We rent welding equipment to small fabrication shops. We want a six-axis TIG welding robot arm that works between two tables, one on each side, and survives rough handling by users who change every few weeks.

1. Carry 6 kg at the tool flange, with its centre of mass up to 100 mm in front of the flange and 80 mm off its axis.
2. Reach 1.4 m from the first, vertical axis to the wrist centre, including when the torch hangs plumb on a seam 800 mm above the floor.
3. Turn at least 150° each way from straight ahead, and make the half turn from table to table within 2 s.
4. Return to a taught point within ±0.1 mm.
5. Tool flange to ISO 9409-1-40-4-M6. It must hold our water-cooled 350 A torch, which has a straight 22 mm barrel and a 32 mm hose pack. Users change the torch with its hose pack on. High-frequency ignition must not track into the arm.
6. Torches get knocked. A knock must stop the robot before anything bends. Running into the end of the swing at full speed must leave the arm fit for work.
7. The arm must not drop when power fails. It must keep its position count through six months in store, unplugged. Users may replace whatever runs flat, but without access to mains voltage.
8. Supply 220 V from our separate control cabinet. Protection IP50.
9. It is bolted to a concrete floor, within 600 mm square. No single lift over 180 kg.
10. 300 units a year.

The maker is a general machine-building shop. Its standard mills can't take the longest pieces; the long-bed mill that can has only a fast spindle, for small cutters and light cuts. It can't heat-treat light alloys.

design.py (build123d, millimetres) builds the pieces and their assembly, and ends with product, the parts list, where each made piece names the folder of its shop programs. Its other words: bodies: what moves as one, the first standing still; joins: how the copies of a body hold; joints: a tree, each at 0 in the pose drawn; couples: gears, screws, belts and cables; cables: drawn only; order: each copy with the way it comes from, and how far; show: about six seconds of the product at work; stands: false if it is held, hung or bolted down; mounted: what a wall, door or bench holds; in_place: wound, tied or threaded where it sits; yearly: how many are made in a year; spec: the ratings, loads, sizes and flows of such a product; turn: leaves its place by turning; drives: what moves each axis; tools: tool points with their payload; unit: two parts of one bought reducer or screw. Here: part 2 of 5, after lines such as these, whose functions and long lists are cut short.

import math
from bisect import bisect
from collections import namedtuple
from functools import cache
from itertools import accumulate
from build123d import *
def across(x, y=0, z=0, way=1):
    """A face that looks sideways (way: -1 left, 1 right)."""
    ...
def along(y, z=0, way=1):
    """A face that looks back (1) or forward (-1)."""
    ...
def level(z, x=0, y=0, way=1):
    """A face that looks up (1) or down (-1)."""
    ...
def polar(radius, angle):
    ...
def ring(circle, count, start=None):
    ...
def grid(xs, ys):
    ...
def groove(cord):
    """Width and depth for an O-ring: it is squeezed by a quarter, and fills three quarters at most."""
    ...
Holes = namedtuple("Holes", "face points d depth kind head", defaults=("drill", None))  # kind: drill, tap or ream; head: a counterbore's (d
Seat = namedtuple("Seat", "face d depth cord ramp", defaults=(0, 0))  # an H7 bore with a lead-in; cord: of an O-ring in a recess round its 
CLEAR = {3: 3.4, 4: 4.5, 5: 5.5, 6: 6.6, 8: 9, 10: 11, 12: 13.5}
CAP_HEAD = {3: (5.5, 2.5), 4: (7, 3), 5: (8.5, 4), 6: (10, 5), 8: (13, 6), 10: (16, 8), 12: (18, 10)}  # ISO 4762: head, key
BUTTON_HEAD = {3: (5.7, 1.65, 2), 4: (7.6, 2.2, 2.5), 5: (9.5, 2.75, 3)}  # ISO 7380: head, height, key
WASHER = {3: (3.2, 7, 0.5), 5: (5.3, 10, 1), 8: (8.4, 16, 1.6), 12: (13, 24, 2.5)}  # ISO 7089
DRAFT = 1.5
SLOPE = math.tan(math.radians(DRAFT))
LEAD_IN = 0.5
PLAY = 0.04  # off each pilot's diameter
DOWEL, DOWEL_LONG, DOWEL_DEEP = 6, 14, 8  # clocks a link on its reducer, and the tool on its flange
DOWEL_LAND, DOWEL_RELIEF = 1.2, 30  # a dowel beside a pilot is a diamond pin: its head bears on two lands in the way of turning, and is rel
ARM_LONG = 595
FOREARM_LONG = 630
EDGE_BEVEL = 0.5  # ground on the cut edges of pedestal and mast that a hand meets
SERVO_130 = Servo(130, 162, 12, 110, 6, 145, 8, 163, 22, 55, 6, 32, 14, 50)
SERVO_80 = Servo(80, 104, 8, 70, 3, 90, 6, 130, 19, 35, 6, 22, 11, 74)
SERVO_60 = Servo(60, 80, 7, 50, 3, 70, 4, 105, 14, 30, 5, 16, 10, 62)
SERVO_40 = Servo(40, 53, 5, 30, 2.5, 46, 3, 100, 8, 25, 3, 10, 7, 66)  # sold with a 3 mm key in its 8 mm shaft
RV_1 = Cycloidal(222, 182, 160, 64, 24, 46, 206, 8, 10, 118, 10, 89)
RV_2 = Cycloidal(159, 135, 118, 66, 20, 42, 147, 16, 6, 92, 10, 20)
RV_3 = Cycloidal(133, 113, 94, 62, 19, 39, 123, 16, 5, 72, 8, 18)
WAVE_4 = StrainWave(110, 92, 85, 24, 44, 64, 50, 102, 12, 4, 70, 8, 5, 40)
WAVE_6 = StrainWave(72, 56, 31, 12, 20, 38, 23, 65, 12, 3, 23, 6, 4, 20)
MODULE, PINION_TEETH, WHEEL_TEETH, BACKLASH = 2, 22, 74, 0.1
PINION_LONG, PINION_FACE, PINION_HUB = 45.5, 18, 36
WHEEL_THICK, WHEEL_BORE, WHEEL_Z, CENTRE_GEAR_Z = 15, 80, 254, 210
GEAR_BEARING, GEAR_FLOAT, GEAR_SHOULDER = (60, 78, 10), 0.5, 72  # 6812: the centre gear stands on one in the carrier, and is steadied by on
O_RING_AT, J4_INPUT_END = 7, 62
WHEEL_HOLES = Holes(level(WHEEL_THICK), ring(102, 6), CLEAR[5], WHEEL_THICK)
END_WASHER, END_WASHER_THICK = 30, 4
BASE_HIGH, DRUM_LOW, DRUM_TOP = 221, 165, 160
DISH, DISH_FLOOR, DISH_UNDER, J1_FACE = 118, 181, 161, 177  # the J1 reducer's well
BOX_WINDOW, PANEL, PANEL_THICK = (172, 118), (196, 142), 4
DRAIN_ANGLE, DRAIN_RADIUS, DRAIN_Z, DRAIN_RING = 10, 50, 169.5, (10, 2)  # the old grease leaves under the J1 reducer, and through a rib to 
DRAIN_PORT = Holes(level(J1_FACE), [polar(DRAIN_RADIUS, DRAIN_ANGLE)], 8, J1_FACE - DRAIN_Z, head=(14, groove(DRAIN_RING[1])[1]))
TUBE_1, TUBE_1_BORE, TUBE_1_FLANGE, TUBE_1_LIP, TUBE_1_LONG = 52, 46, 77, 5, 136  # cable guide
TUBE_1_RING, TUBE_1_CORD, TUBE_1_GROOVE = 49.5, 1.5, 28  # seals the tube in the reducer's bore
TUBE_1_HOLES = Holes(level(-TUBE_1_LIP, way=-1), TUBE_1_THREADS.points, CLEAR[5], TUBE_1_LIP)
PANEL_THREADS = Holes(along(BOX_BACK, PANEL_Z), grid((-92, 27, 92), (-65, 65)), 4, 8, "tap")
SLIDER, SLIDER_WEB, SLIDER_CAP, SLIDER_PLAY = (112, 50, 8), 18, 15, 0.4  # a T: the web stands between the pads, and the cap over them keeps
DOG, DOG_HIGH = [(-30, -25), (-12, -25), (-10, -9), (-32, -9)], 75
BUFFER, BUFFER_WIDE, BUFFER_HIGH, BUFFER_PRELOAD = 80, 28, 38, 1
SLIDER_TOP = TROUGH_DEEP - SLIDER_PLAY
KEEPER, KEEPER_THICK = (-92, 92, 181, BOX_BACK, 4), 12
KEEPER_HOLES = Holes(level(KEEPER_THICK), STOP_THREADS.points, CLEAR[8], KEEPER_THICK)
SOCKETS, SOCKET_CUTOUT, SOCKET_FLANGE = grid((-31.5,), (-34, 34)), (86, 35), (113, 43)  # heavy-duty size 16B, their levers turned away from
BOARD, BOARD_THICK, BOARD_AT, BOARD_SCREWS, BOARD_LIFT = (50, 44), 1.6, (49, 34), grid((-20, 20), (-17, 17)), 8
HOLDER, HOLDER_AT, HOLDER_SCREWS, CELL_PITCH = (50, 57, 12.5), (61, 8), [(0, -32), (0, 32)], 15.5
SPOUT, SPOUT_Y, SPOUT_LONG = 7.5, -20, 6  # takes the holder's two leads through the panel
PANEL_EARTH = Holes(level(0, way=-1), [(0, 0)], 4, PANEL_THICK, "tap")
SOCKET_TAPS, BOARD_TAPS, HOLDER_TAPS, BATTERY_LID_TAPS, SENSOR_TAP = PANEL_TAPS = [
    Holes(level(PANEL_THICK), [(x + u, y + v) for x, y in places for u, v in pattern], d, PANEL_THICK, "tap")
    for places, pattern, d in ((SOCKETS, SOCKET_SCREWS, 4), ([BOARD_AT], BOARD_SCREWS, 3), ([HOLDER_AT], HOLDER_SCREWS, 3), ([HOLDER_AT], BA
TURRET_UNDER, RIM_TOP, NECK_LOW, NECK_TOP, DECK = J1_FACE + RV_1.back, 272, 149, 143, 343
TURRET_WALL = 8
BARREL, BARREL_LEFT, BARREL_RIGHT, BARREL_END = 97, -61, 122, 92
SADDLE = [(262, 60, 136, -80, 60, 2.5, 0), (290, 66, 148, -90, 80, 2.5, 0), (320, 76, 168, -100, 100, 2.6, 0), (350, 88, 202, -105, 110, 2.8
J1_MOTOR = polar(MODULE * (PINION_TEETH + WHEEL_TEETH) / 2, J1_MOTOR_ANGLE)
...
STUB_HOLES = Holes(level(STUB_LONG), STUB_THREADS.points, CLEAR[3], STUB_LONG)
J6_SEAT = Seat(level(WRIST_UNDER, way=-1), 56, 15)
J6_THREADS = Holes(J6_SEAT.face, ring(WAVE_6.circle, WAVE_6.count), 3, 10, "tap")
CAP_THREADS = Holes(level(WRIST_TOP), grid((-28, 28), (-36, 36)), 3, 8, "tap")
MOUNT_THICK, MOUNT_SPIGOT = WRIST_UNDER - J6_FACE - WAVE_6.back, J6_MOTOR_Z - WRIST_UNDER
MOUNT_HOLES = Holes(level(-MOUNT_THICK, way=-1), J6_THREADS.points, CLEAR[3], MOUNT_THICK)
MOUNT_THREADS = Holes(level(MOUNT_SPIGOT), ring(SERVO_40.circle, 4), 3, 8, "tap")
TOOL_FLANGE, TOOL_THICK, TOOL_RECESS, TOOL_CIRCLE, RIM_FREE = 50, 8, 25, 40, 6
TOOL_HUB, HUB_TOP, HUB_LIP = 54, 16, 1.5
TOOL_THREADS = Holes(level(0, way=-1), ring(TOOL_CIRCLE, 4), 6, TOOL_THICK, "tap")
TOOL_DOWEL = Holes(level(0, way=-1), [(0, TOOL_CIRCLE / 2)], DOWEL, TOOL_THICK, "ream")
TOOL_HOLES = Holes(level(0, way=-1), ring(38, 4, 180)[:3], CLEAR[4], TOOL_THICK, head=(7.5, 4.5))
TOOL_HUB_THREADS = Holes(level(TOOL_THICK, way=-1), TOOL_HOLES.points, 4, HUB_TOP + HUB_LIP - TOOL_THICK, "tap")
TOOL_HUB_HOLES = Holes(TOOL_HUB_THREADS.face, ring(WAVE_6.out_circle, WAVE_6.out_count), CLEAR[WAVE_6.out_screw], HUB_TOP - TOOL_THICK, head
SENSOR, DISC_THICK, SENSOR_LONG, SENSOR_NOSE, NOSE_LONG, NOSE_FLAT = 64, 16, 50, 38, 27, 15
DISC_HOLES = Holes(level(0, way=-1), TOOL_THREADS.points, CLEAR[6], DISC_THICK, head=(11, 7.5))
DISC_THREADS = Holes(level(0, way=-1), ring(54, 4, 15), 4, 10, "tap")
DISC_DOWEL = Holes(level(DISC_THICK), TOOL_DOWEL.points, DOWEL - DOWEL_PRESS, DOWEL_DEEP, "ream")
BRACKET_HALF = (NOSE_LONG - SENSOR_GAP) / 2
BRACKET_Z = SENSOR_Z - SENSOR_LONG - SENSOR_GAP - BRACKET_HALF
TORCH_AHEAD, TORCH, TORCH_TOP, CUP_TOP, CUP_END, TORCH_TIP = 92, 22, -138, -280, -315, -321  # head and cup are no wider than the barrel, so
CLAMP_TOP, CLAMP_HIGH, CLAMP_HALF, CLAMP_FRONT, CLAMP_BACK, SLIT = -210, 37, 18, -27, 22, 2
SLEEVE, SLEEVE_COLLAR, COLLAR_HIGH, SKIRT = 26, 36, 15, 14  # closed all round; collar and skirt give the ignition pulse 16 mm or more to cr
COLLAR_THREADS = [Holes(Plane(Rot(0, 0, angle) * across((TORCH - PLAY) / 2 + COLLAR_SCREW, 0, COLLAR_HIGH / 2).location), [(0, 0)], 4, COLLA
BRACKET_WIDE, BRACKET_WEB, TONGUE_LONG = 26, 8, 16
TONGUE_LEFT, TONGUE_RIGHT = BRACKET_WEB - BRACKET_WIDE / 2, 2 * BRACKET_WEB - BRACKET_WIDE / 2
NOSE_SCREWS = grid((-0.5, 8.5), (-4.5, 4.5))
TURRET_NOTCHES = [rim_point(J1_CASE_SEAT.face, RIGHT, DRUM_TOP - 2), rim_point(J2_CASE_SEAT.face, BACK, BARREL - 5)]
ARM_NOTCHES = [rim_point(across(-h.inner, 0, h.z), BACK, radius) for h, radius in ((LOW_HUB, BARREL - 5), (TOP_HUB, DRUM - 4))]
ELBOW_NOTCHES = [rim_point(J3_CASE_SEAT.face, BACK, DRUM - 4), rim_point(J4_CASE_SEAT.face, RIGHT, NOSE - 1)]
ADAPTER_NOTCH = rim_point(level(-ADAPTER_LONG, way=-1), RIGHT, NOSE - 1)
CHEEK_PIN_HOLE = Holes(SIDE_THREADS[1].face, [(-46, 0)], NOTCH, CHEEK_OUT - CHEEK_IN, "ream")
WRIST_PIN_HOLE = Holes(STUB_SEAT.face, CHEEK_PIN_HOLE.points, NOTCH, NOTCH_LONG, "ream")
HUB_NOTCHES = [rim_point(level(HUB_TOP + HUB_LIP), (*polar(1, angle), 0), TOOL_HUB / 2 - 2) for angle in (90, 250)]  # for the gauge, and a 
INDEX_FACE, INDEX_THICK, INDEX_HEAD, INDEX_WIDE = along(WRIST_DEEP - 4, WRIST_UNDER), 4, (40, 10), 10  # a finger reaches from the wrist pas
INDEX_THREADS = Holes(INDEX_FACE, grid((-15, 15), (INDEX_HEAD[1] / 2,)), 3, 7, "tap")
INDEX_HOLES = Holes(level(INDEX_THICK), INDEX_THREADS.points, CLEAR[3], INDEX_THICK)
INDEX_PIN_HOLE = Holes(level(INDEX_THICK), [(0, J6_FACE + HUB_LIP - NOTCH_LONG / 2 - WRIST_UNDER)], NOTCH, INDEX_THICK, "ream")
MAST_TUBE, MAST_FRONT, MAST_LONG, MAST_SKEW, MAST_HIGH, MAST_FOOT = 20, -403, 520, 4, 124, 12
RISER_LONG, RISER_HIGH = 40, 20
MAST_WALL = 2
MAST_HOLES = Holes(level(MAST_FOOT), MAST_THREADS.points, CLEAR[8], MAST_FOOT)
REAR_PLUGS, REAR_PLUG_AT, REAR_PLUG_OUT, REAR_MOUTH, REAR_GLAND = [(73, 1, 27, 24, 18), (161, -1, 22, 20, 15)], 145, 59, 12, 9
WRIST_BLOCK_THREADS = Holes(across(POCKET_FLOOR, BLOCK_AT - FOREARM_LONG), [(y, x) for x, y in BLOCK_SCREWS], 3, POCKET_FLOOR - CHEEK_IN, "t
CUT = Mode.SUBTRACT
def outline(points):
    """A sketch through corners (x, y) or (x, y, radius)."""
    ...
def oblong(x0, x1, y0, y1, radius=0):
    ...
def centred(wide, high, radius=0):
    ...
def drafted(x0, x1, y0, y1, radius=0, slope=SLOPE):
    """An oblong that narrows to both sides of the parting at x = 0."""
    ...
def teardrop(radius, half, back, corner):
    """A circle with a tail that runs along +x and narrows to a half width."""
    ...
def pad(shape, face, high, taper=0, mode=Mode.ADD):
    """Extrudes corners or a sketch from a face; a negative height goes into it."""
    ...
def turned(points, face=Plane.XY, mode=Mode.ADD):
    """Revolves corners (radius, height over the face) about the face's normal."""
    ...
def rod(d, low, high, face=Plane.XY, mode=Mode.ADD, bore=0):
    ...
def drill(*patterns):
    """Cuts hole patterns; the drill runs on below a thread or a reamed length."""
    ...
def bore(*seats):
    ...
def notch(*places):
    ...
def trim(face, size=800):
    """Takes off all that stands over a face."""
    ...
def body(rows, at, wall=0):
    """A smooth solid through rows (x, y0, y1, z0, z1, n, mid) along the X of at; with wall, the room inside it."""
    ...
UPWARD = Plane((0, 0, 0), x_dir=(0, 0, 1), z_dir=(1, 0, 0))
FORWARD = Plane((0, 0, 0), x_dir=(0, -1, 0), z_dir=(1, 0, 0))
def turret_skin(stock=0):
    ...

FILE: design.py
def turret_room(stock=0):
    floor, roof = TURRET_UNDER + 10, DECK - 10
    with BuildPart() as saddle:
        add(body(SADDLE, UPWARD, TURRET_WALL + 2))
        trim(across(BARREL_LEFT + 4 + TURRET_WALL, 0, DECK, -1))
        rod(2 * BARREL - 8, BARREL_LEFT, J2_MOTOR_X + 8, J2_AXIS, CUT)
    with BuildPart() as gear_case:
        turned([(0, TURRET_UNDER), (114, TURRET_UNDER), (114, TURRET_UNDER + 27, 4), (97, TURRET_UNDER + 30, 4), (97, GEAR_ROOF + 10, 8), (0, GEAR_ROOF + 10)])
        rod(PINION_ROOM + 18, TURRET_UNDER, J1_MOTOR_Z - 10, level(0, *J1_MOTOR))
        pad(centred(134, 134, 20), J1_MOTOR_SEAT.face.offset(stock), -24 - stock)
        rod(J1_GEAR_SEAT.d + 16, GEAR_ROOF, SEAL_Z)
        rod(SEAL_ROOM - 1, GEAR_ROOF, SEAL_Z + stock)
        for at, reach in zip(J1_GREASE.points, (13, 40)):  # both bosses run into the motor pad
            pad(oblong(-12, 12, -12, reach, 11), level(GEAR_ROOF, *at), SEAL_Z - GEAR_ROOF)
    with BuildPart() as barrel:
        case, pilot, seat = RV_2.spigot / 2 - 3, SERVO_130.pilot / 2 - 3, J2_MOTOR_X + stock
        near, far = BARREL_LEFT + J2_CASE_SEAT.depth, J2_MOTOR_X - J2_MOTOR_SEAT.depth
        turned([(0, BARREL_LEFT - 10), (case, BARREL_LEFT - 10), (case, near), (84, near, 5), (84, far, 5), (pilot, far), (pilot, J2_MOTOR_X - 2), (88, J2_MOTOR_X - 2, 3), (83.5, BARREL_RIGHT + 10), (0, BARREL_RIGHT + 10)], J2_AXIS)
        pad(outline(centred(SERVO_130.flange, SERVO_130.flange, 27)) - Face(Wire.make_circle(pilot)), J2_AXIS.offset(seat), -8, mode=CUT)  # motor pad
        for angle in range(45, 360, 90):  # bosses for the motor's screws
            pad(oblong((SERVO_130.circle - J2_BOSS) / 2, 100, -J2_BOSS / 2, J2_BOSS / 2, 9), Plane(J2_MOTOR_SEAT.face.offset(-J2_BOSS_DEEP).location * Rot(0, 0, angle)), J2_BOSS_DEEP - 8, mode=CUT)
        for angle in range(0, 360, 90):
            pad(oblong(77.5, 100, -8, 8, 6), Plane(SHOULDER_THREADS.face.offset(12).location * Rot(0, 0, angle)), -32, mode=CUT)
    with BuildPart() as room:
        turned([(0, floor), (DRUM_TOP - TURRET_WALL, floor, 5), (DRUM_TOP - TURRET_WALL, RIM_TOP - 8), (NECK_LOW - TURRET_WALL, RIM_TOP - 2), (NECK_TOP - TURRET_WALL, roof, 4), (0, roof)])
        loft([level(z) * outline(oblong(POD[0] + 9, POD[1] - 9, POD[2] + 9, y, 26)) for z, y in ((245, 100), (295, POD[3] - 9), (roof - 1, POD[3] - 9))], ruled=True)
        pad(oblong(HATCH[0], HATCH[1], HATCH[3] - 40, POD[3] - 10, 20), level(roof - 2), 7)  # the hatch's back rim has no screws, and is cored out
        pad(oblong(*HATCH, 20), level(J1_MOTOR_Z - 8), POD_TOP - J1_MOTOR_Z + 18)
        pad(oblong(-8, 8, -22, 8, 7.5), level(DECK - 10, *TURRET_POST.points[0]), TURRET_POST.depth + stock, mode=CUT)  # tab for the loom's post
        add(saddle.part)
        add(gear_case.part, mode=CUT)
        add(barrel.part)
    return room.part


def gear_room(stock=0):
    """Grease space over the J1 reducer"""
    with BuildPart() as room:
        turned([(0, TURRET_UNDER - 10), (RV_1.spigot / 2 - 3, TURRET_UNDER - 10), (RV_1.spigot / 2 - 3, GEAR_ROOF, 5), (0, GEAR_ROOF)])
        rod(J1_GEAR_SEAT.d + 10, -10, stock, J1_GEAR_SEAT.face, CUT)
        rod(PINION_ROOM, TURRET_UNDER + J1_CASE_SEAT.depth + 1.5, J1_MOTOR_Z + 6, level(0, *J1_MOTOR))
        turned([(0, -J1_WELL_DEEP), (SERVO_130.pilot / 2 - 3, -J1_WELL_DEEP, 4), (SERVO_130.pilot / 2 - 3, 6), (0, 6)], J1_MOTOR_SEAT.face)
        rod(TUBE_1 - 4, GEAR_ROOF - 12, SEAL_Z + 6)
    return room.part


def make_turret():
    with BuildPart() as turret:
        add(turret_skin())
        add(turret_room(), mode=CUT)
        add(gear_room(), mode=CUT)
        rod(SEAL_ROOM, SEAL_Z, J1_MOTOR_Z + 1, mode=CUT)
        rod(TUBE_1 + 2, GEAR_ROOF - 1, SEAL_Z, mode=CUT)
        rod(GEAR_SHOULDER, -J1_GEAR_SEAT.depth - 1, 0, J1_GEAR_SEAT.face, CUT)
        bore(J1_CASE_SEAT, J1_MOTOR_SEAT, J1_GEAR_SEAT, J1_SEAL_SEAT, J2_CASE_SEAT, J2_MOTOR_SEAT)
        drill(J1_CASE_THREADS, J1_MOTOR_THREADS, J1_GREASE, J1_NIPPLE, J2_CASE_THREADS, J2_MOTOR_THREADS, J2_VENT, SHOULDER_THREADS, HOOD_THREADS, TURRET_POST, TURRET_OUTLET)
        drill(DECK_SEAT, DECK_THREAD)
        notch(*TURRET_NOTCHES)
    return turret.part


def arm_section(z, inner, ledge, outer, half, spine, wall=0):
    """A wide beam with a narrower spine on its outer side."""
    half, spine, ledge = half - wall, spine - wall, ledge - wall / 2
    side = [(inner + wall, half - (ARM_PARTING - inner) * SLOPE, 9 - wall * 0.7), (ARM_PARTING, half, 0), (ledge, half - (ledge - ARM_PARTING) * SLOPE, 6), (ledge + 16, spine, 6), (outer - wall, spine - 1, 11 - wall)]
    if wall:
        del side[1]
    return level(z) * outline([(-out, y, r) for out, y, r in side] + [(-out, -y, r) for out, y, r in side[::-1]])


def arm_skin(stock=0):
    with BuildPart() as skin:
        loft([arm_section(*row) for row in ARM_ROWS])
        for h, rv in ((LOW_HUB, RV_2), (TOP_HUB, RV_3)):
            axis, skirt, seat = across(0, 0, h.z, -1), rv.outer / 2 + 3, h.face - HUB_PILOT
            turned([(0, h.inner - stock), (h.radius - (ARM_PARTING - h.inner + stock) * SLOPE, h.inner - stock), (h.radius, ARM_PARTING), (h.radius - (h.ledge - ARM_PARTING) * SLOPE, h.ledge, 5), (h.boss, h.step, 5), (h.boss - 1, h.outer, 4), (0, h.outer)], axis)
            turned([(0, h.floor - 1), (19.5, h.floor - 1), (20, h.floor + stock), (h.recess - 8, h.floor + stock), (h.recess - 7.5, h.floor - 1), (h.recess - 1.5, h.floor - 1, 3), (h.recess, h.outer + 5), (0, h.outer + 5)], axis, CUT)
            turned([(0, h.inner - 8), (skirt + 1.5, h.inner - 8), (skirt, seat + 1, 3), (rv.carrier / 2 + 10.5, seat + 1), (rv.carrier / 2 + 10, seat - stock), (21, seat - stock), (20, h.face + 1.5), (0, h.face + 1.5)], axis, CUT)  # the skirt over the reducer
        pad(centred(INLET_PAD[0] + 2, INLET_PAD[1] + 2, 8), ARM_INLET.face.offset(-12), 12 + stock, taper=3)
        turned([(0, -10), (CONDUIT_BOSS / 2, -10), (CONDUIT_BOSS / 2 - 1, stock), (0, stock)], ARM_OUTLET.face)
        for holes in HAND_THREADS:
            turned([(0, -14), (HAND_PAD / 2 + 1, -14), (HAND_PAD / 2, stock), (0, stock)], holes.face)
    return skin.part


def arm_room(stock=0):
    with BuildPart() as room:
        loft([arm_section(*row, ARM_WALL) for row in ARM_ROWS])
        pad(centred(500, 500), level(ARM_ROOM[0]), ARM_ROOM[1] - ARM_ROOM[0], mode=Mode.INTERSECT)
        rod(2 * TOP_HUB.radius - 8, 90, TOP_HUB.face + 4, across(0, 0, ARM_LONG, -1), CUT)
        pad(centred(28, 14, 6), ARM_EARTH.face.offset(stock), -20, mode=CUT)
        for holes in HAND_THREADS:
            rod(HAND_HOLE, -30, 10, holes.face)
    return room.part


def make_upper_arm():
    wide, deep = groove(HUB_CORD)
    with BuildPart() as arm:
        add(arm_skin())
        add(arm_room(), mode=CUT)
        trim(GATE_FLAT)
        bore(*HUB_SEATS, ARM_INLET)
        for seat in HUB_SEATS:
            rod(HUB_RING - 1 + 2 * wide, -seat.depth - deep, 0, seat.face, CUT, bore=HUB_RING - 1)
        drill(*HUB_HOLES, *HUB_DOWELS, *HUB_GREASE, *HAND_THREADS, ARM_EARTH, INLET_THREADS, ARM_OUTLET)
        notch(*ARM_NOTCHES)
    return arm.part


def head_sections(wall, front, back):
    """The box round J4, which deepens toward the back for its motor."""
    rows = ((front, HEAD_CHIN), (-30, HEAD_CHIN), (10, HEAD_BELLY), (back, HEAD_BELLY))
    return [along(y) * outline(drafted(wall - HEAD_HALF, HEAD_HALF - wall, low + wall, HEAD_TOP - wall, HEAD_CORNER - wall)) for y, low in rows]


def elbow_skin(stock=0):
    with BuildPart() as skin:
        loft(head_sections(0, HEAD_FRONT - 5, HEAD_BACK + stock), ruled=True)
        pad(drafted(-100, 100, HEAD_FRONT, 200), level(0), 300, mode=Mode.INTERSECT)
        turned([(0, DRUM_LEFT - stock), (DRUM - 2.5, DRUM_LEFT - stock), (DRUM, 0), (DRUM - 2, DRUM_RIGHT + stock), (0, DRUM_RIGHT + stock)], across(0))
        fillet(skin.edges(Select.NEW), HEAD_BLEND)
        loft([level(z) * outline(drafted(-WEB_HALF, WEB_HALF, y, 0, 9)) for z, y in ((0, 1.5 - DRUM), (HEAD_CHIN + 15, HEAD_FRONT + 1.5))])
        rod(2 * NOSE, -20, stock, J4_CASE_SEAT.face)
        pad(centred(*SIDE_PAD, 18), ELBOW_INLET.face.offset(-18), 18 + stock, taper=8)
        pad(drafted(*MAST_PAD, 6), MAST_THREADS.face.offset(stock), -12 - stock)
    return skin.part


def elbow_room(stock=0):
    case, pilot, seat, inner = RV_3.spigot / 2 - 3, SERVO_80.pilot / 2 - 3, J3_MOTOR_X + stock, DRUM - 2 - ELBOW_WALL
    near, far, web = DRUM_LEFT + J3_CASE_SEAT.depth, J3_MOTOR_X - J3_MOTOR_SEAT.depth, J3_MOTOR_X - 2 - J3_WEB
    with BuildPart() as room:
        loft(head_sections(ELBOW_WALL, J4_WALL, HEAD_BACK - 13), ruled=True)
        pad(oblong(ELBOW_WALL - WEB_HALF, WEB_HALF - ELBOW_WALL, 1 - inner, 0, 4), level(10), HEAD_CHIN - 12)
        pad(oblong(ELBOW_WALL - WEB_HALF, WEB_HALF - ELBOW_WALL, J4_WALL + 1, 0, 4), level(10), HEAD_CHIN + 10)
        rod(2 * DRUM - 4, DRUM_LEFT, J3_MOTOR_X - 2, across(0), CUT)
        for side in (-1, 1):  # ledges for the J4 motor plate
            pad(oblong(side * 33, side * 65, 4, 46, 4), J4_PLATE_THREADS.face.offset(-2), -16, mode=CUT)
            pad(oblong(side * 34, side * 48, 5, 45, 4), J4_PLATE_THREADS.face.offset(stock), -8, mode=CUT)
            pad(oblong(side * (HEAD_HALF - FEED_RIB), side * 65, 5, 45, 4), J4_PLATE_THREADS.face.offset(-16), J4_WALL - LEDGE_Y, mode=CUT)
        pad(centred(*(size - 2 * ELBOW_WALL - 2 for size in SIDE_PAD), 10), ELBOW_INLET.face.offset(-ELBOW_WALL), -18)
        rod(INLET_BOSS, -INLET_BOSS_LONG, 0, ELBOW_INLET.face, CUT)
        pad(oblong(-14, 42, -70, -41, 6), MAST_THREADS.face, -MAST_THREADS.depth, mode=CUT)
        pad(oblong(*REAR_HATCH, 12), along(HEAD_BACK - 20), 30)
        rod(J4_PASSAGE, NOSE_FRONT - J4_WALL - 5, 10, J4_CASE_SEAT.face)
        rod(J4_CASE_SEAT.d - 6, 3 - J4_CASE_SEAT.depth, 10, J4_CASE_SEAT.face)
        turned([(0, DRUM_LEFT - 10), (case, DRUM_LEFT - 10), (case, near), (inner - 1, near, 5), (inner - 1, web, 5), (J3_HUB + 1, web, 4), (J3_HUB, far, 2), (pilot, far), (pilot, J3_MOTOR_X - 2), (inner, J3_MOTOR_X - 2), (DRUM - ELBOW_WALL, 0), (inner, DRUM_RIGHT - 18), (64, DRUM_RIGHT - 13), (64, DRUM_RIGHT + 10), (0, DRUM_RIGHT + 10)], across(0))
        pad(outline(centred(*J3_MOTOR_PAD)) - Face(Wire.make_circle(pilot)), across(seat), -8, mode=CUT)
    return room.part


def make_elbow_housing():
    with BuildPart() as housing:
        add(elbow_skin())
        add(elbow_room(), mode=CUT)
        bore(J3_CASE_SEAT, J3_MOTOR_SEAT, J4_CASE_SEAT)
        drill(J3_CASE_THREADS, J3_MOTOR_THREADS, FIXTURE_THREADS, J3_VENT, ELBOW_THREADS, J4_CASE_THREADS, J4_PLATE_THREADS, REAR_THREADS, ELBOW_BLOCK_THREADS, ELBOW_EARTH, ELBOW_INLET, MAST_THREADS)
        notch(*ELBOW_NOTCHES)
    return housing.part


def forearm_skin(stock=0):
    with BuildPart() as skin:
        add(body(FOREARM_ROWS, FORWARD))
        for way in (-1, 1):
            trim(across(way * (CHEEK_OUT + stock), -400, 0, way))
        side = CHEEK_OUT + stock
        turned([(0, -side), (CHEEK - side * SLOPE, -side), (CHEEK, 0), (CHEEK - side * SLOPE, side), (0, side)], across(0, -FOREARM_LONG))
        turned([(0, FLANGE_BACK + stock), (FLANGE, FLANGE_BACK + stock), (FLANGE, FLANGE_FRONT), (49, FLANGE_FRONT), (49, FLANGE_FRONT - 6, 8), (44, FLANGE_FRONT - 26), (0, FLANGE_FRONT - 26)], along(0))
    return skin.part


def fork_gap():
    with BuildPart() as gap:
        pad(oblong(-CHEEK_IN, CHEEK_IN, -FOREARM_LONG - CHEEK - 25, FORK_ROOT, 8), level(-CHEEK - 20), 2 * CHEEK + 40)
        pad(oblong(-RELIEF_WIDE / 2, RELIEF_WIDE / 2, -RELIEF_LONG, 0), RELIEF, RELIEF_LONG / 2)
    return gap.part


def forearm_room():
    with BuildPart() as room:
        add(body(FOREARM_ROOM, FORWARD))
        trim(RELIEF.offset(-RELIEF_WALL))
        pad(oblong(*MOTOR_WINDOW, 4), across(-CHEEK_OUT - 10, -FOREARM_LONG), 2 * CHEEK_OUT + 20)
    return room.part

def make_forearm():
    with BuildPart() as forearm:
        add(forearm_skin())
        add(forearm_room(), mode=CUT)
        add(fork_gap(), mode=CUT)
        for way in (-1, 1):
            pad(teardrop(POCKET, POCKET_HALF, POCKET_BACK, 14), across(way * POCKET_FLOOR, -FOREARM_LONG), way * 20, mode=CUT)
        rod(J5_CASE_SEAT.d, -15, 0, BEARING_SEAT.face, CUT)  # one bore runs through both cheeks
        bore(FLANGE_SEAT, J5_CASE_SEAT, BEARING_SEAT)
        drill(FLANGE_HOLES, FLANGE_DOWEL, J5_CASE_THREADS, J5_PLATE_THREADS, RETAINER_THREADS, WRIST_BLOCK_THREADS, FOREARM_EARTH, CHEEK_PIN_HOLE, *SIDE_THREADS)
    return forearm.part


def wrist_skin(stock=0):
    side = WRIST_HALF + stock
    with BuildPart() as skin:
        pad([(x, y, *r) for y, x, *r in drafted(-WRIST_DEEP, WRIST_DEEP, 0.5 - WRIST_HALF, WRIST_HALF - 0.5, 5)], level(WRIST_UNDER - stock), WRIST_TOP - WRIST_UNDER + 2 * stock)
        for way in (-1, 1):
            turned([(0, 20), (WRIST_DEEP - 8, 20), (WRIST_DISC, WRIST_HALF - 7, 3), (WRIST_DISC, side), (0, side)], across(0, way=way))
        trim(level(WRIST_TOP + stock))
    return skin.part


def wrist_room(stock=0):
    with BuildPart() as room:
        pad(centred(2 * WRIST_ROOM, 2 * WRIST_DEEP - 14, 16), level(WRIST_UNDER + J6_SEAT.depth - 1), WRIST_TOP - WRIST_UNDER)
        rod(J6_SEAT.d - 6, WRIST_UNDER - 10, 0)
        rod(STUB_SEAT.d - 0.5, -WRIST_HALF, WRIST_WEB + stock, across(0), CUT)
    return room.part


def make_wrist_body():
    with BuildPart() as wrist:
        add(wrist_skin())
        add(wrist_room(), mode=CUT)
        bore(J5_OUT_SEAT, STUB_SEAT, J6_SEAT)
        pad(oblong(-WRIST_HALF, WRIST_HALF, 0, INDEX_HEAD[1]), INDEX_FACE, 2 * INDEX_THICK, mode=CUT)  # the index finger lies in this rebate, square against its shoulder
        drill(J5_OUT_HOLES, STUB_THREADS, WRIST_PIN_HOLE, J6_THREADS, CAP_THREADS, INDEX_THREADS)
    return wrist.part


# ---------------------------------------------------------------- cast covers; each stands on its joint face, which is bedded in flange sealant

Scallops = namedtuple("Scallops", "points angles screw wide floor")  # notches in which a cover's screws sit
SHOULDER_SCALLOPS = Scallops(SHOULDER_THREADS.points, (0, 90, 180, 270), 5, 16, SCALLOP_FLOOR)
ELBOW_SCALLOPS = Scallops(ELBOW_THREADS.points, (135, 225, 315, 45), 4, 10, 5)
REAR_SCALLOPS = Scallops(REAR_THREADS.points, (180, 0, 180, 0), 4, 10, 5)
CAP_SCALLOPS = Scallops(CAP_THREADS.points, (225, 315, 135, 45), 3, 8, 4)


def scallop(s, low, wall=0):
    """Cuts the notches; with a wall, it cuts the bosses that back them from the cover's room."""
    for (x, y), angle in zip(s.points, s.angles):
        with BuildSketch(Plane(Pos(x, y, low) * Rot(0, 0, angle)), mode=Mode.PRIVATE) as notch:
            with Locations((15, 0)):
                SlotCenterToCenter(30, s.wide + 2 * wall)
        extrude(notch.sketch, 80, mode=CUT)


def screwed_cover(skin, room, s):
    with BuildPart() as cover:
        add(skin)
        add(room, mode=CUT)
        scallop(s, s.floor)
        drill(Holes(level(s.floor), s.points, CLEAR[s.screw], s.floor))
    return cover.part


def flanged_cover(skin, room, holes):
    with BuildPart() as cover:
        add(skin)
        add(room, mode=CUT)
        drill(holes)
    return cover.part


def tub(shape, high, edge, taper=2):
    """A drafted block with a rounded top edge."""
    with BuildPart(mode=Mode.PRIVATE) as block:
        pad(shape, level(0), high, taper)
        fillet(block.edges().group_by(Axis.Z)[-1], edge)
    return block.part


# Each form gives the cover's outside, or with a wall the room within it

def shoulder_cover_form(wall=0):
    with BuildPart() as form:
        turned([(0, 0), (BARREL_END - 0.5 - wall, 0), (82 - wall, 50 - wall / 2, 16 - wall), (48, SHOULDER_COVER_HIGH - wall, 20 - wall), (0, SHOULDER_COVER_HIGH - wall)])
        if wall:
            scallop(SHOULDER_SCALLOPS, -1, wall - 1)
    return form.part


def make_shoulder_cover():
    return screwed_cover(shoulder_cover_form(), shoulder_cover_form(COVER_WALL), SHOULDER_SCALLOPS)


def elbow_cover_form(wall=0):
    with BuildPart() as form:
        turned([(0, 0), (DRUM - 2.5 - wall, 0), (DRUM - 6 - wall, ELBOW_COVER_HIGH - 3 - wall, 16 - wall), (30, ELBOW_COVER_HIGH - wall, 100), (0, ELBOW_COVER_HIGH - wall)])
        if wall:
            scallop(ELBOW_SCALLOPS, -1, wall - 1)
    return form.part


def make_elbow_cover():
    return screwed_cover(elbow_cover_form(), elbow_cover_form(COVER_WALL), ELBOW_SCALLOPS)


def rear_cover_form(wall=0):
    with BuildPart() as form:
        add(tub(oblong(wall - HEAD_HALF, HEAD_HALF - wall, HEAD_BELLY + 1 + wall, HEAD_TOP - 1 - wall, HEAD_CORNER - wall), REAR_COVER_HIGH - wall, 14 - wall, 4))
        if wall:
            scallop(REAR_SCALLOPS, -1, wall - 1)
    return form.part


def make_rear_cover():
    return screwed_cover(rear_cover_form(), rear_cover_form(COVER_WALL), REAR_SCALLOPS)


HOOD_HOLES = Holes(level(HOOD_LIP), HOOD_THREADS.points, CLEAR[4], HOOD_LIP)


def motor_hood_form(wall=0):
    """Over the J1 motor, behind the shoulder"""
    out = 2 - wall
    with BuildPart() as form:
        add(tub(oblong(HATCH[0] - out, HATCH[1] + out, HATCH[2] - out, HATCH[3] + out, 24 + out), HOOD_HIGH - wall, 16 + out, DRAFT))
        if not wall:
            pad(oblong(POD[0], POD[1], POD[2] + 5, POD[3] - 1, 34), level(0), HOOD_LIP, taper=2)
    return form.part


def make_motor_hood():
    return flanged_cover(motor_hood_form(), motor_hood_form(COVER_WALL), HOOD_HOLES)


SIDE_HOLES = Holes(level(SIDE_COVER_LIP), SIDE_SCREWS, CLEAR[3], SIDE_COVER_LIP, head=(6.5, 1))


def fork_cover_form(wall=0):
    with BuildPart() as form:
        add(tub(teardrop(BULGE - wall, BULGE_HALF - wall, BULGE_BACK - wall, 12 - wall), BULGE_HIGH - wall, 6 - wall, 3))
        turned([(0, 0), (BULGE_STEP - wall, 0), (BULGE_STEP - 2 - wall, 13 - wall, 4 - wall / 2), (0, 13 - wall)])
        if not wall:
            pad(teardrop(SIDE_COVER, SIDE_COVER_HALF, SIDE_COVER_BACK, 18), level(0), SIDE_COVER_LIP, taper=3)
    return form.part


def make_fork_cover():
    return flanged_cover(fork_cover_form(), fork_cover_form(COVER_WALL), SIDE_HOLES)


def wrist_cap_form(wall=0):
    wide, deep = 2 * (WRIST_HALF - 1.5 - wall), 2 * (WRIST_DEEP - wall)
    with BuildPart() as form:
        loft([level(0) * outline(centred(wide, deep, 4)), level(CAP_HIGH - wall) * outline(centred(wide - 4, deep - 18 + wall / 2, 4))])
        fillet(form.edges().group_by(Axis.Z)[-1], 3)
        if wall:
            scallop(CAP_SCALLOPS, -1, wall / 2)
    return form.part


def make_wrist_cap():
    return screwed_cover(wrist_cap_form(), wrist_cap_form(COVER_WALL), CAP_SCALLOPS)


# ---------------------------------------------------------------- turned, milled and cut pieces

def gear_outline(teeth):
    """Involute spur teeth at 20 degrees, with a tooth on +x."""
    pitch = MODULE * teeth / 2
    base, root, tip = pitch * math.cos(math.radians(20)), pitch - 1.25 * MODULE, pitch + MODULE

    def involute(r):
        return math.tan(math.acos(base / r)) - math.acos(base / r)

    start = max(base, root)
    flank = [(r, math.degrees((math.pi * MODULE / 2 - BACKLASH) / (2 * pitch) + involute(pitch) - involute(r))) for r in (start + (tip - start) * k / 4 for k in range(5))]
    with BuildSketch(mode=Mode.PRIVATE) as sketch:
        with BuildLine():
            for middle in (k * 360 / teeth for k in range(teeth)):
                for side in (-1, 1):
                    Spline([polar(r, middle + side * a) for r, a in flank])
                    if root < base:
                        Line(polar(root, middle + side * flank[0][1]), polar(base, middle + side * flank[0][1]))
                ThreePointArc(polar(tip, middle - flank[-1][1]), polar(tip, middle), polar(tip, middle + flank[-1][1]))
                ThreePointArc(polar(root, middle + flank[0][1]), polar(root, middle + 180 / teeth), polar(root, middle + 360 / teeth - flank[0][1]))
        make_face()
    return sketch.sketch


def keyway_top(shaft, key):
    return shaft / 2 + key / 2 - 0.2  # DIN 6885


def keyway(shaft, key, low, high, play=0):
    pad(oblong(0, keyway_top(shaft, key), -(key + play) / 2, (key + play) / 2), level(low), high - low, mode=CUT)


def eased(points, *corners, by=LEAD_IN):
    """The same outline with the numbered corners chamfered."""
    out = []
    for k, p in enumerate(points):
        near = (points[k - 1], points[(k + 1) % len(points)]) if k in corners else ()
        out += [tuple(a + (b - a) * by / math.dist(p, q) for a, b in zip(p, q)) for q in near] or [p]
    return out


def tip_radius(teeth):
    return MODULE * (teeth + 2) / 2


def guide_tube_section(d, inside, flange, lip, long):
    return eased([(inside / 2, -lip), (flange / 2, -lip), (flange / 2, 0), ((d - PLAY) / 2, 0), ((d - PLAY) / 2, long), (inside / 2, long)], 0, 1, 4, 5, by=0.8)


# Half sections (radius, z) of the turned pieces
PINION_SECTION = eased([(SERVO_130.shaft / 2, 0), (tip_radius(PINION_TEETH), 0), (tip_radius(PINION_TEETH), PINION_FACE), (PINION_HUB / 2, PINION_FACE), (PINION_HUB / 2, PINION_LONG), (SERVO_130.shaft / 2, PINION_LONG)], 0, 1, 4, 5)
WHEEL_SECTION = eased([(WHEEL_BORE / 2, 0), (tip_radius(WHEEL_TEETH), 0), (tip_radius(WHEEL_TEETH), WHEEL_THICK), (WHEEL_BORE / 2, WHEEL_THICK)], 0, 3)
END_WASHER_SECTION = eased([(CLEAR[6] / 2, 0), (END_WASHER / 2, 0), (END_WASHER / 2, END_WASHER_THICK), (CLEAR[6] / 2, END_WASHER_THICK)], 2)
TUBE_1_SECTION = guide_tube_section(TUBE_1, TUBE_1_BORE, TUBE_1_FLANGE, TUBE_1_LIP, TUBE_1_LONG)
TUBE_4_SECTION = guide_tube_section(TUBE_4, TUBE_4_BORE, TUBE_4_FLANGE, TUBE_4_LIP, TUBE_4_LONG)
ADAPTER_SECTION = eased([(WAVE_4.nose / 2 + 2, -ADAPTER_LONG), (FLANGE, -ADAPTER_LONG), (FLANGE, 0), ((FLANGE_SEAT.d - PLAY) / 2, 0), ((FLANGE_SEAT.d - PLAY) / 2, 3), (TUBE_4 / 2, 3), (TUBE_4 / 2, -ADAPTER_FLOOR),
                         (WAVE_4.output / 2, -ADAPTER_FLOOR), (WAVE_4.output / 2, -3 - ADAPTER_FLOOR), (WAVE_4.nose / 2 + 2, -3 - ADAPTER_FLOOR)], 1, 2, 4, 5, 8)
STUB_SECTION = eased([(STUB_BORE / 2, -4), ((STUB_SEAT.d - STUB_PLAY) / 2, -4), ((STUB_SEAT.d - STUB_PLAY) / 2, 0), (STUB_COLLAR / 2, 0), (STUB_COLLAR / 2, STUB_LONG - BEARING[2]), (STUB_JOURNAL / 2, STUB_LONG - BEARING[2]), (STUB_JOURNAL / 2, STUB_LONG), (STUB_BORE / 2, STUB_LONG)], 0, 1, 6, 7)
MOUNT_SECTION = eased([(WAVE_6.hub / 2, -MOUNT_THICK), (WAVE_6.outer / 2, -MOUNT_THICK), (WAVE_6.outer / 2, 0), ((J6_SEAT.d - PLAY) / 2, 0), ((J6_SEAT.d - PLAY) / 2, MOUNT_SPIGOT), (SERVO_40.pilot / 2, MOUNT_SPIGOT), (SERVO_40.pilot / 2, 4 - MOUNT_THICK), (WAVE_6.hub / 2, 4 - MOUNT_THICK)], 0, 1, 4, 5)
TOOL_SECTION = eased([(TOOL_RECESS / 2, 0), ((TOOL_FLANGE - 0.02) / 2, 0), ((TOOL_FLANGE - 0.02) / 2, TOOL_THICK), (TOOL_RECESS / 2, TOOL_THICK)], 0, 1, 2, 3)
TOOL_HUB_SECTION = eased([(TOOL_FLANGE / 2, RIM_FREE), (TOOL_HUB / 2, RIM_FREE), (TOOL_HUB / 2, HUB_TOP + HUB_LIP), (WAVE_6.output / 2, HUB_TOP + HUB_LIP), (WAVE_6.output / 2, HUB_TOP), (0, HUB_TOP), (0, TOOL_THICK), (TOOL_FLANGE / 2, TOOL_THICK)], 0, 1, 2, 3)
DISC_SECTION = eased([(0, 0), (SENSOR / 2, 0), (SENSOR / 2, DISC_THICK), ((TOOL_RECESS - PLAY) / 2, DISC_THICK), ((TOOL_RECESS - PLAY) / 2, DISC_THICK + 3), (0, DISC_THICK + 3)], 1, 2, 4)
SLEEVE_SECTION = eased([(TORCH / 2, -CLAMP_HIGH - SKIRT), ((SLEEVE - PLAY) / 2, -CLAMP_HIGH - SKIRT), ((SLEEVE - PLAY) / 2, 0), (SLEEVE_COLLAR / 2, 0), (SLEEVE_COLLAR / 2, COLLAR_HIGH), (TORCH / 2, COLLAR_HIGH)], 0, 1, 4, 5)


def round_piece(half_section, *patterns, notches=()):
    with BuildPart() as piece:
        turned(half_section)
        if patterns:
            drill(*patterns)
        notch(*notches)
    return piece.part


def make_j1_pinion():
    with BuildPart() as pinion:
        pad(gear_outline(PINION_TEETH), level(0), PINION_LONG)
        turned(PINION_SECTION, mode=Mode.INTERSECT)
        keyway(SERVO_130.shaft, SERVO_130.key, 0, PINION_LONG)
    return pinion.part


def make_j1_wheel():
    with BuildPart() as wheel:
        pad(gear_outline(WHEEL_TEETH), level(0), WHEEL_THICK)
        bore(Seat(level(WHEEL_THICK), WHEEL_BORE, WHEEL_THICK), Seat(level(0, way=-1), WHEEL_BORE, 1))
        drill(WHEEL_HOLES)
    return wheel.part


def make_pinion_washer():
    return round_piece(END_WASHER_SECTION)


def make_j1_guide_tube():
    wide, deep = groove(TUBE_1_CORD)
    with BuildPart() as tube:
        turned(TUBE_1_SECTION)
        rod(TUBE_1_FLANGE, TUBE_1_GROOVE, TUBE_1_GROOVE + wide, mode=CUT, bore=TUBE_1 - 2 * deep)
        drill(TUBE_1_HOLES)
    return tube.part


def make_j4_guide_tube():
    return round_piece(TUBE_4_SECTION, TUBE_4_HOLES)


def make_j4_adapter():
    return round_piece(ADAPTER_SECTION, ADAPTER_HOLES, ADAPTER_THREADS, ADAPTER_DOWEL, TUBE_4_THREADS, notches=[ADAPTER_NOTCH])


def make_wrist_stub():
    return round_piece(STUB_SECTION, STUB_HOLES)


def make_j6_motor_mount():
    return round_piece(MOUNT_SECTION, MOUNT_HOLES, MOUNT_THREADS)


def make_tool_flange():
    return round_piece(TOOL_SECTION, TOOL_HOLES, TOOL_THREADS, TOOL_DOWEL)


def make_flange_hub():
    return round_piece(TOOL_HUB_SECTION, TOOL_HUB_HOLES, TOOL_HUB_THREADS, notches=HUB_NOTCHES)


def make_sensor_disc():
    return round_piece(DISC_SECTION, DISC_HOLES, DISC_THREADS, DISC_DOWEL)


def make_torch_sleeve():
    return round_piece(SLEEVE_SECTION, *COLLAR_THREADS)


def make_stop_slider():
    with BuildPart() as slider:
        pad(centred(SLIDER_WEB, SLIDER[1]), level(0), SLIDER_TOP)
        pad(centred(*SLIDER), level(SLIDER_TOP), -SLIDER_CAP)
        pad(DOG, level(SLIDER_TOP), DOG_HIGH - SLIDER_TOP)
    return slider.part


def make_j1_buffer():
    """Polyurethane, 60 Shore D, at its free length; the trough leaves it room to bulge."""
    with BuildPart() as buffer:
        pad(centred(BUFFER, BUFFER_WIDE), level(0), BUFFER_HIGH)
    return buffer.part


def make_stop_keeper():
    with BuildPart() as keeper:
        pad(oblong(*KEEPER), level(0), KEEPER_THICK)
        drill(KEEPER_HOLES)
    return keeper.part


MotorPlate = namedtuple("MotorPlate", "corners thick servo slots slot_wide slot_angle")
J4_PLATE = MotorPlate([(-31, -31, 6), (31, -31, 6), (31, 4, 6), (48, 4, 4), (48, 44, 4), (-48, 44, 4), (-48, 4, 4), (-31, 4, 6)], J4_PLATE_THICK, SERVO_60, J4_PLATE_THREADS.points, CLEAR[5], 90)
J5_PLATE = MotorPlate(centred(44, 66, 4), J5_PLATE_THICK, SERVO_40, J5_PLATE_THREADS.points, CLEAR[3], 0)


def plate_features(p):
    return Seat(level(p.thick), p.servo.pilot, p.thick), Holes(level(p.thick), ring(p.servo.circle, 4), p.servo.screw, p.thick, "tap")


def motor_plate(p):
    """The slots let the motor slide to tension its belt."""
    pilot, threads = plate_features(p)
    with BuildPart() as plate:
        pad(p.corners, level(0), p.thick)
        with BuildSketch():
            with Locations(*p.slots):
                SlotCenterToCenter(TENSION, p.slot_wide, rotation=p.slot_angle)
        extrude(amount=p.thick, mode=CUT)
        bore(pilot)
        drill(threads)
    return plate.part


def make_j4_motor_plate():
    return motor_plate(J4_PLATE)


def make_j5_motor_plate():
    return motor_plate(J5_PLATE)


def make_connector_panel():
    with BuildPart() as panel:
        with BuildSketch():
            RectangleRounded(*PANEL, 5)
            with Locations(*SOCKETS):
                RectangleRounded(*SOCKET_CUTOUT, 2, mode=CUT)
            with Locations(*PANEL_THREADS.points):
                Circle(CLEAR[4] / 2, mode=CUT)
            with Locations((HOLDER_AT[0], HOLDER_AT[1] + SPOUT_Y)):
                Circle(SPOUT / 2 + 0.25, mode=CUT)
        extrude(amount=PANEL_THICK)
        drill(*PANEL_TAPS, PANEL_EARTH)
    return panel.part


def make_hand_hole_lid():
    with BuildPart() as lid:
        with BuildSketch():
            Circle(HAND_PAD / 2 - 1)
            with Locations(*HAND_THREADS[0].points):
                Circle(CLEAR[4] / 2, mode=CUT)
        extrude(amount=HAND_LID_THICK)
    return lid.part


def make_bearing_retainer():
    with BuildPart() as retainer:
        with BuildSketch():
            Circle(RETAINER / 2)
            Circle(RETAINER_BORE / 2, mode=CUT)
            with Locations(*RETAINER_THREADS.points):
                Circle(CLEAR[3] / 2, mode=CUT)
        extrude(amount=RETAINER_THICK)
    return retainer.part


INDEX_CORNERS = [(side * x, y, radius) for side in (1, -1) for x, y, radius in [(INDEX_WIDE / 2, INDEX_PIN_HOLE.points[0][1] - INDEX_WIDE / 2, 4), (INDEX_WIDE / 2, 0, 4), (INDEX_HEAD[0] / 2, 0, 2), (INDEX_HEAD[0] / 2, INDEX_HEAD[1], 1)][::side]]


def make_j6_index():
    with BuildPart() as index:
        pad(INDEX_CORNERS, level(0), INDEX_THICK)
        drill(INDEX_HOLES, INDEX_PIN_HOLE)
    return index.part


def make_battery_board():
    with BuildPart() as board:
        with BuildSketch():
            Rectangle(*BOARD)
            with Locations(*BOARD_SCREWS):
                Circle(3.2 / 2, mode=CUT)
        extrude(amount=BOARD_THICK)
    return board.part


# The bracket lies on its side: x runs back from the sensor's axis, y up, z to the right of its web's left face
BRACKET_END = CLAMP_BACK + 1 - TORCH_AHEAD
BRACKET_LOW = CLAMP_TOP - CLAMP_HIGH - BRACKET_Z
BRACKET_CORNERS = [(-NOSE_FLAT, BRACKET_HALF, 1), (-30, BRACKET_HALF, 6), (BRACKET_END, -3, 3), (BRACKET_END, BRACKET_LOW, 3), (BRACKET_END + 15, BRACKET_LOW, 3), (BRACKET_END + 20, -15, 9), (-NOSE_FLAT, -BRACKET_HALF, 1)]
BRACKET_HOLES = Holes(level(BRACKET_WEB), grid((BRACKET_END + 7,), (-12, -30)), CLEAR[5], BRACKET_WEB)
BRACKET_FOOT_HOLES = Holes(across(-NOSE_FLAT, 0, BRACKET_WIDE / 2), [(y, x) for x, y in NOSE_SCREWS], CLEAR[4], BRACKET_WEB)
CLAMP_CORNERS = [(-CLAMP_HALF, CLAMP_FRONT, 2), (CLAMP_HALF, CLAMP_FRONT, 2), (CLAMP_HALF, CLAMP_BACK - 5, 2), (TONGUE_RIGHT, CLAMP_BACK - 5, 5.5), (TONGUE_RIGHT, CLAMP_BACK + TONGUE_LONG, 1), (TONGUE_LEFT, CLAMP_BACK + TONGUE_LONG, 1), (TONGUE_LEFT, CLAMP_BACK - 5, 5.5), (-CLAMP_HALF, CLAMP_BACK - 5, 2)]
PINCH_POINTS = grid((19,), (-11, -26))
PINCH_HOLES = Holes(across(-CLAMP_HALF, way=-1), PINCH_POINTS, CLEAR[5], CLAMP_HALF, head=(9.5, 5.5))
PINCH_THREADS = Holes(across(CLAMP_HALF), [(-y, z) for y, z in PINCH_POINTS], 5, CLAMP_HALF, "tap")
TONGUE_THREADS = Holes(across(TONGUE_RIGHT), [(x + TORCH_AHEAD, y + BRACKET_Z - CLAMP_TOP) for x, y in BRACKET_HOLES.points], 5, BRACKET_WEB, "tap")
CLAMP_SEAT = Seat(level(0), SLEEVE, CLAMP_HIGH)


def make_torch_bracket():
    with BuildPart() as bracket:
        pad(BRACKET_CORNERS, level(0), BRACKET_WIDE)
        pad(oblong(-TORCH_AHEAD, -NOSE_FLAT - BRACKET_WEB, -50, 20), level(BRACKET_WEB), BRACKET_WIDE, mode=CUT)
        drill(BRACKET_HOLES, BRACKET_FOOT_HOLES)
    return bracket.part


def make_torch_clamp():
    with BuildPart() as clamp:
        pad(CLAMP_CORNERS, level(0), -CLAMP_HIGH)
        bore(CLAMP_SEAT)
        drill(PINCH_HOLES, PINCH_THREADS, TONGUE_THREADS)
        pad(oblong(-SLIT / 2, SLIT / 2, CLAMP_FRONT, 0), level(0), -CLAMP_HIGH, mode=CUT)
    return clamp.part


def make_mast_foot():
    with BuildPart() as foot:
        pad(oblong(*MAST_PAD, 4), level(0), MAST_FOOT)
        drill(MAST_HOLES)
    return foot.part


def make_mast_riser():
    with BuildPart() as riser:
        pad(centred(MAST_TUBE, RISER_LONG), level(0), RISER_HIGH)
    return riser.part


def mitred_tube(long):
    """Square tube along x, from a 45 degree mitre at the origin."""
    with BuildPart() as tube:
        with BuildSketch(Plane.YZ.offset(-MAST_TUBE)):
            RectangleRounded(MAST_TUBE, MAST_TUBE, MAST_WALL + 1)
            RectangleRounded(MAST_TUBE - 2 * MAST_WALL, MAST_TUBE - 2 * MAST_WALL, 1, mode=CUT)
        extrude(amount=long + MAST_TUBE)
        split(bisect_by=Plane((0, 0, 0), z_dir=(1, -1, 0)))
    return tube.part


def make_mast_boom():
    with BuildPart() as boom:
        add(mitred_tube(MAST_LONG))
        chamfer(boom.faces().sort_by(Axis.X)[-1].outer_wire().edges(), EDGE_BEVEL)
    return boom.part


def make_mast_post():
    return mitred_tube(MAST_HIGH)


# ---------------------------------------------------------------- bought parts
# Servos, reducers, sensor and torch are envelopes with the pilots and screw circles of their frame size; the supplier's drawing governs

def hexagon(flats):
    return ring(flats / math.cos(math.radians(30)), 6, 0)


def shank(d, long):
    tip = min(0.12 * d, 0.6)
    return [(0, -long), (d / 2 - tip, -long), (d / 2, tip - long), (d / 2, 0)]


@cache
def make_screw(standard, d, long):
    with BuildPart() as screw:
        if standard == "ISO4762":
            (head, key), high = CAP_HEAD[d], d
            turned([*shank(d, long), (head / 2, 0), (head / 2, 0.9 * d), (head / 2 - 0.09 * d, d), (0, d)])
        elif standard == "ISO7380":
            head, high, key = BUTTON_HEAD[d]
            turned([*shank(d, long), (head / 2, 0), (head / 2, 0.15 * high), (0.4 * head, 0.65 * high), (0.22 * head, high), (0, high)])
        else:
            high, key = 0, d / 2
            turned([*shank(d, long), (0, 0)])
        pad(hexagon(key), level(high), -0.55 * (high or 0.9 * d), mode=CUT)
    return screw.part


@cache
def make_washer(d):
    inside, outside, thick = WASHER[d]
    return round_piece(oblong(inside / 2, outside / 2, 0, thick))


def make_anchor_nut():
    with BuildPart() as nut:
        pad(hexagon(18), level(0), 10.8)
        turned([(6, 0), (9, 0), (10.5, 1.1), (10.5, 9.7), (9, 10.8), (6, 10.8)], mode=Mode.INTERSECT)
    return nut.part


def make_pin(d, long):
    return round_piece(eased([(0, 0), (d / 2, 0), (d / 2, long), (0, long)], 1, 2, by=0.6))

def make_diamond_pin(d=DOWEL, long=DOWEL_LONG, deep=DOWEL_DEEP):
    """The shank is pressed in with the lands, on x, square to the line from the joint's axis or the round dowel."""
    shank_radius, head_radius = d / 2, (d - PLAY) / 2
    waist = DOWEL_LAND / 2 + head_radius * math.tan(math.radians(DOWEL_RELIEF))
    with BuildPart() as pin:
        turned(eased([(0, 0), (shank_radius, 0), (shank_radius, deep), (head_radius, deep), (head_radius, long), (0, long)], 1, 4, by=0.6))
        for side in (-1, 1):
            x, y = polar(d, -DOWEL_RELIEF)
            pad([(0, side * waist), (x, side * (waist + y)), (x, side * d), (-x, side * d), (-x, side * (waist + y))], level(deep), long, mode=CUT)
    return pin.part


@cache
def make_o_ring(inside, cord):
    with BuildPart() as seal:
        Torus((inside + cord) / 2, cord / 2)
    return seal.part


@cache
def make_bearing_ring(sizes, outer):
    inside, outside, wide = sizes
    seat, gap = (outside / 2, 0.05) if outer else (inside / 2, 0)
    race, low, high = inside / 2 + 0.16 * (outside - inside) + gap, wide / 4 - gap, 3 * wide / 4 + gap
    return round_piece([(seat, 0), (race, 0), (race, low), (race + 2.5, low), (race + 2.5, high), (race, high), (race, wide), (seat, wide)])


def make_lip_seal():
    lip, rim, wide = TUBE_1 / 2 - 0.2, J1_SEAL_SEAT.d / 2 + 0.12, J1_SEAL_SEAT.depth
    return round_piece([(rim, 0), (rim, wide), (lip + 1.5, wide), (lip, 2.5), (lip + 1, 1), (lip + 2.8, 1), (lip + 2.8, wide - 2), (rim - 2, wide - 2), (rim - 2, 0)])


def flats(s):
    return round(0.95 * s.flange)


def plug_mouths(s):
    """Where the power and brake lead, and the encoder lead, enter a servo."""
    return [(way * 0.75 * s.plug, flats(s) / 2 + s.plug, s.plug_at) for way in (-1, 1)]


def rear_mouth(kind):
    """Where a lead enters its angled plug on the J2 servo; x points away from the axis."""
    angle, side, *_ = REAR_PLUGS[kind]
    return Plane((*polar(REAR_PLUG_OUT, angle), REAR_PLUG_AT), x_dir=(*polar(1, angle), 0), z_dir=(*polar(side, angle + 90), 0)).offset(REAR_MOUTH)


def end_thread(s):
    return 6 if s.shaft > 14 else 3


def key_span(s):
    return 3 - s.shaft_long, 3 - s.shaft_long + s.key_long


@cache
def make_servo_stator(s, rear_plugs=False):
    """Flange, stator and brake, encoder can and two keyed plugs; on the smallest frame these are the glands of its flying leads."""
    can = round(0.8 * s.length)
    with BuildPart() as stator:
        pad(centred(flats(s), flats(s)), level(s.lip), can - s.lip)
        pad(ring((s.circle - CAP_HEAD[s.screw][0] - 2) * math.sqrt(2), 4, 0), level(0), can, mode=Mode.INTERSECT)
        pad(centred(s.flange, s.flange), level(0), s.lip)
        rod(s.corner, 0, can, mode=Mode.INTERSECT)
        turned([(0, can), (0.37 * s.flange, can), (0.35 * s.flange, s.length, 3), (0, s.length)])
        rod(s.pilot - PLAY, -s.pilot_high, 0)
        for kind, (_, _, long, wide, high) in enumerate(REAR_PLUGS if rear_plugs else []):
            mouth = rear_mouth(kind)
            rod(high - 3, -REAR_GLAND, 0, mouth)
            pad(centred(high, wide, 2), mouth.offset(-REAR_GLAND), -long)
            pad(oblong(-20, 0, 3 - wide / 2, wide / 2 - 3), mouth.offset(-REAR_GLAND - 3), 6 - long)  # its socket on the can
        for x, y, z in [] if rear_plugs else plug_mouths(s):
            mouth = Plane((x, y, z), x_dir=(1, 0, 0), z_dir=(0, 1, 0))
            pad(centred(1.4 * s.plug, 1.6 * s.plug, 1), mouth.offset(-0.6 * s.plug), -0.6 * s.plug)
            rod(1.05 * s.plug, -s.plug, 0, mouth)
        rod(s.shaft + 4.4, -s.pilot_high, can, mode=CUT)
        rod(0.45 * s.flange + 0.6, s.lip - 0.3, 0.55 * s.length + 0.3, mode=CUT)
        drill(Holes(level(s.lip), ring(s.circle, 4), CLEAR[s.screw], s.lip))
    return stator.part


def keyseat(s, shift=0):
    pad(oblong(s.shaft / 2 - s.key / 2 - 0.5, s.shaft, -s.key / 2, s.key / 2), level(key_span(s)[0] + shift), s.key_long, mode=CUT)


@cache
def make_servo_rotor(s):
    shoulder = PINION_LONG - 0.5 - s.shaft_long if s is SERVO_130 else -s.pilot_high
    with BuildPart() as rotor:
        turned(eased([(0, -s.shaft_long), (s.shaft / 2, -s.shaft_long), (s.shaft / 2, 0), (0, 0)], 1))
        rod(s.shaft + 4, shoulder, round(0.8 * s.length) - 0.3)
        rod(0.45 * s.flange, s.lip, 0.55 * s.length)
        keyseat(s)
        drill(Holes(level(-s.shaft_long, way=-1), [(0, 0)], end_thread(s), 2.5 * end_thread(s)))
    return rotor.part


@cache
def make_key(s):
    low, high = key_span(s)
    with BuildPart() as key:
        pad(centred(s.key, s.key), level(low, s.shaft / 2 - 0.5), high - low)
    return key.part


def output_threads(unit):
    return Holes(level(0, way=-1), ring(unit.out_circle, getattr(unit, "out_count", 9)), unit.out_screw, 2 * unit.out_screw + 2)


def make_rv_case(rv):
    with BuildPart() as case:
        turned(eased([(rv.carrier / 2 + 0.2, 8), (rv.spigot / 2 - PLAY, 8), (rv.spigot / 2 - PLAY, rv.back + 14), (rv.carrier / 2 + 0.2, rv.back + 14)], 1, 2, by=1))
        rod(rv.outer, rv.front, rv.back, bore=rv.carrier - 9.6)
        rod(rv.outer, rv.back + O_RING_AT - 1.4, rv.back + O_RING_AT + 1.4, mode=CUT, bore=rv.spigot - 3)
        drill(Holes(level(rv.back), ring(rv.circle, rv.count), CLEAR[rv.screw], rv.back - rv.front))
    return case.part


def make_rv_carrier(rv):
    with BuildPart() as carrier:
        turned(eased([(0, 0), ((rv.carrier - PLAY) / 2, 0), ((rv.carrier - PLAY) / 2, rv.length), (0, rv.length)], 1, 2, by=1))
        rod(rv.outer, rv.front - 0.2, rv.back + 0.2, mode=CUT, bore=rv.carrier - 10)
        if rv is RV_1:
            rod(TUBE_1, 0, rv.length, mode=CUT)
            seat = Seat(level(CENTRE_GEAR_Z - J1_FACE + GEAR_BEARING[2]), *GEAR_BEARING[1:])
            rod(rv.bore, 0, rv.length, seat.face, CUT)
            rod(2 * DRAIN_RADIUS + DRAIN_PORT.d + 2, 0, 4, seat.face, CUT)
            rod(GEAR_SHOULDER, -seat.depth - 2, 0, seat.face, CUT)
            bore(seat)
            rod(DRAIN_PORT.d, 0, seat.face.origin.Z + 1, level(0, *DRAIN_PORT.points[0]), CUT)  # the grease's way down through the cycloid stage
        else:
            rod(rv.bore, 0, rv.length, mode=CUT)
            rod(2 * rv.bore, rv.length - 6, rv.length, mode=CUT)
        drill(output_threads(rv), Holes(level(0, way=-1), [(0, rv.out_circle / 2)], DOWEL, DOWEL_DEEP))
    return carrier.part


CENTRE_THREADS = Holes(level(WHEEL_Z), WHEEL_HOLES.points, 5, 11)
GEAR_BEARING_Z = CENTRE_GEAR_Z, J1_GEAR_SEAT.face.origin.Z - GEAR_FLOAT


def make_centre_gear():
    """A sleeve that runs clear of the guide tube, with a shouldered k5 journal at each end."""
    (low, high), (journal, _, wide) = GEAR_BEARING_Z, GEAR_BEARING
    with BuildPart() as gear:
        turned(eased(oblong(0, (journal + 0.01) / 2, low, high + wide), 1, 2))
        rod(journal + 5, low + wide, high)
        rod(RV_1.bore - 1, low + wide + 1, low + 22)  # its teeth
        rod(WHEEL_BORE - PLAY, low + 22, WHEEL_Z + WHEEL_THICK)
        rod(116, WHEEL_Z - CENTRE_THREADS.depth, WHEEL_Z)
        rod(TUBE_1 + 2, low, high + wide, mode=CUT)
        drill(CENTRE_THREADS)
    return gear.part


def make_input_gear(s, stem, stem_long):
    """A reducer's input, bored H7 for the servo's shaft; in the servo's frame."""
    end, mouth = -s.shaft_long, key_span(s)[1] + 2
    with BuildPart() as gear:
        rod(s.shaft + 11, end - 3, mouth)
        turned(eased(oblong(0, stem / 2, end - stem_long, end), 1))
        bore(Seat(level(mouth), s.shaft + PLAY / 2, mouth - end))
        keyway(s.shaft, s.key, end, 0, PLAY / 2)
        rod(CLEAR[end_thread(s)], end - stem_long, end, mode=CUT)
    return gear.part


def make_wave_housing(w):
    with BuildPart() as housing:
        rod(w.nose - PLAY, 4, w.front, bore=w.output + 0.4)
        rod(w.outer - PLAY, w.front, w.back, bore=w.bore + 0.4)
        rod(w.hub - PLAY, w.back, w.length, bore=w.bore + 0.4)
        drill(Holes(level(w.back), ring(w.circle, w.count), CLEAR[w.screw], w.back - w.front))
    return housing.part
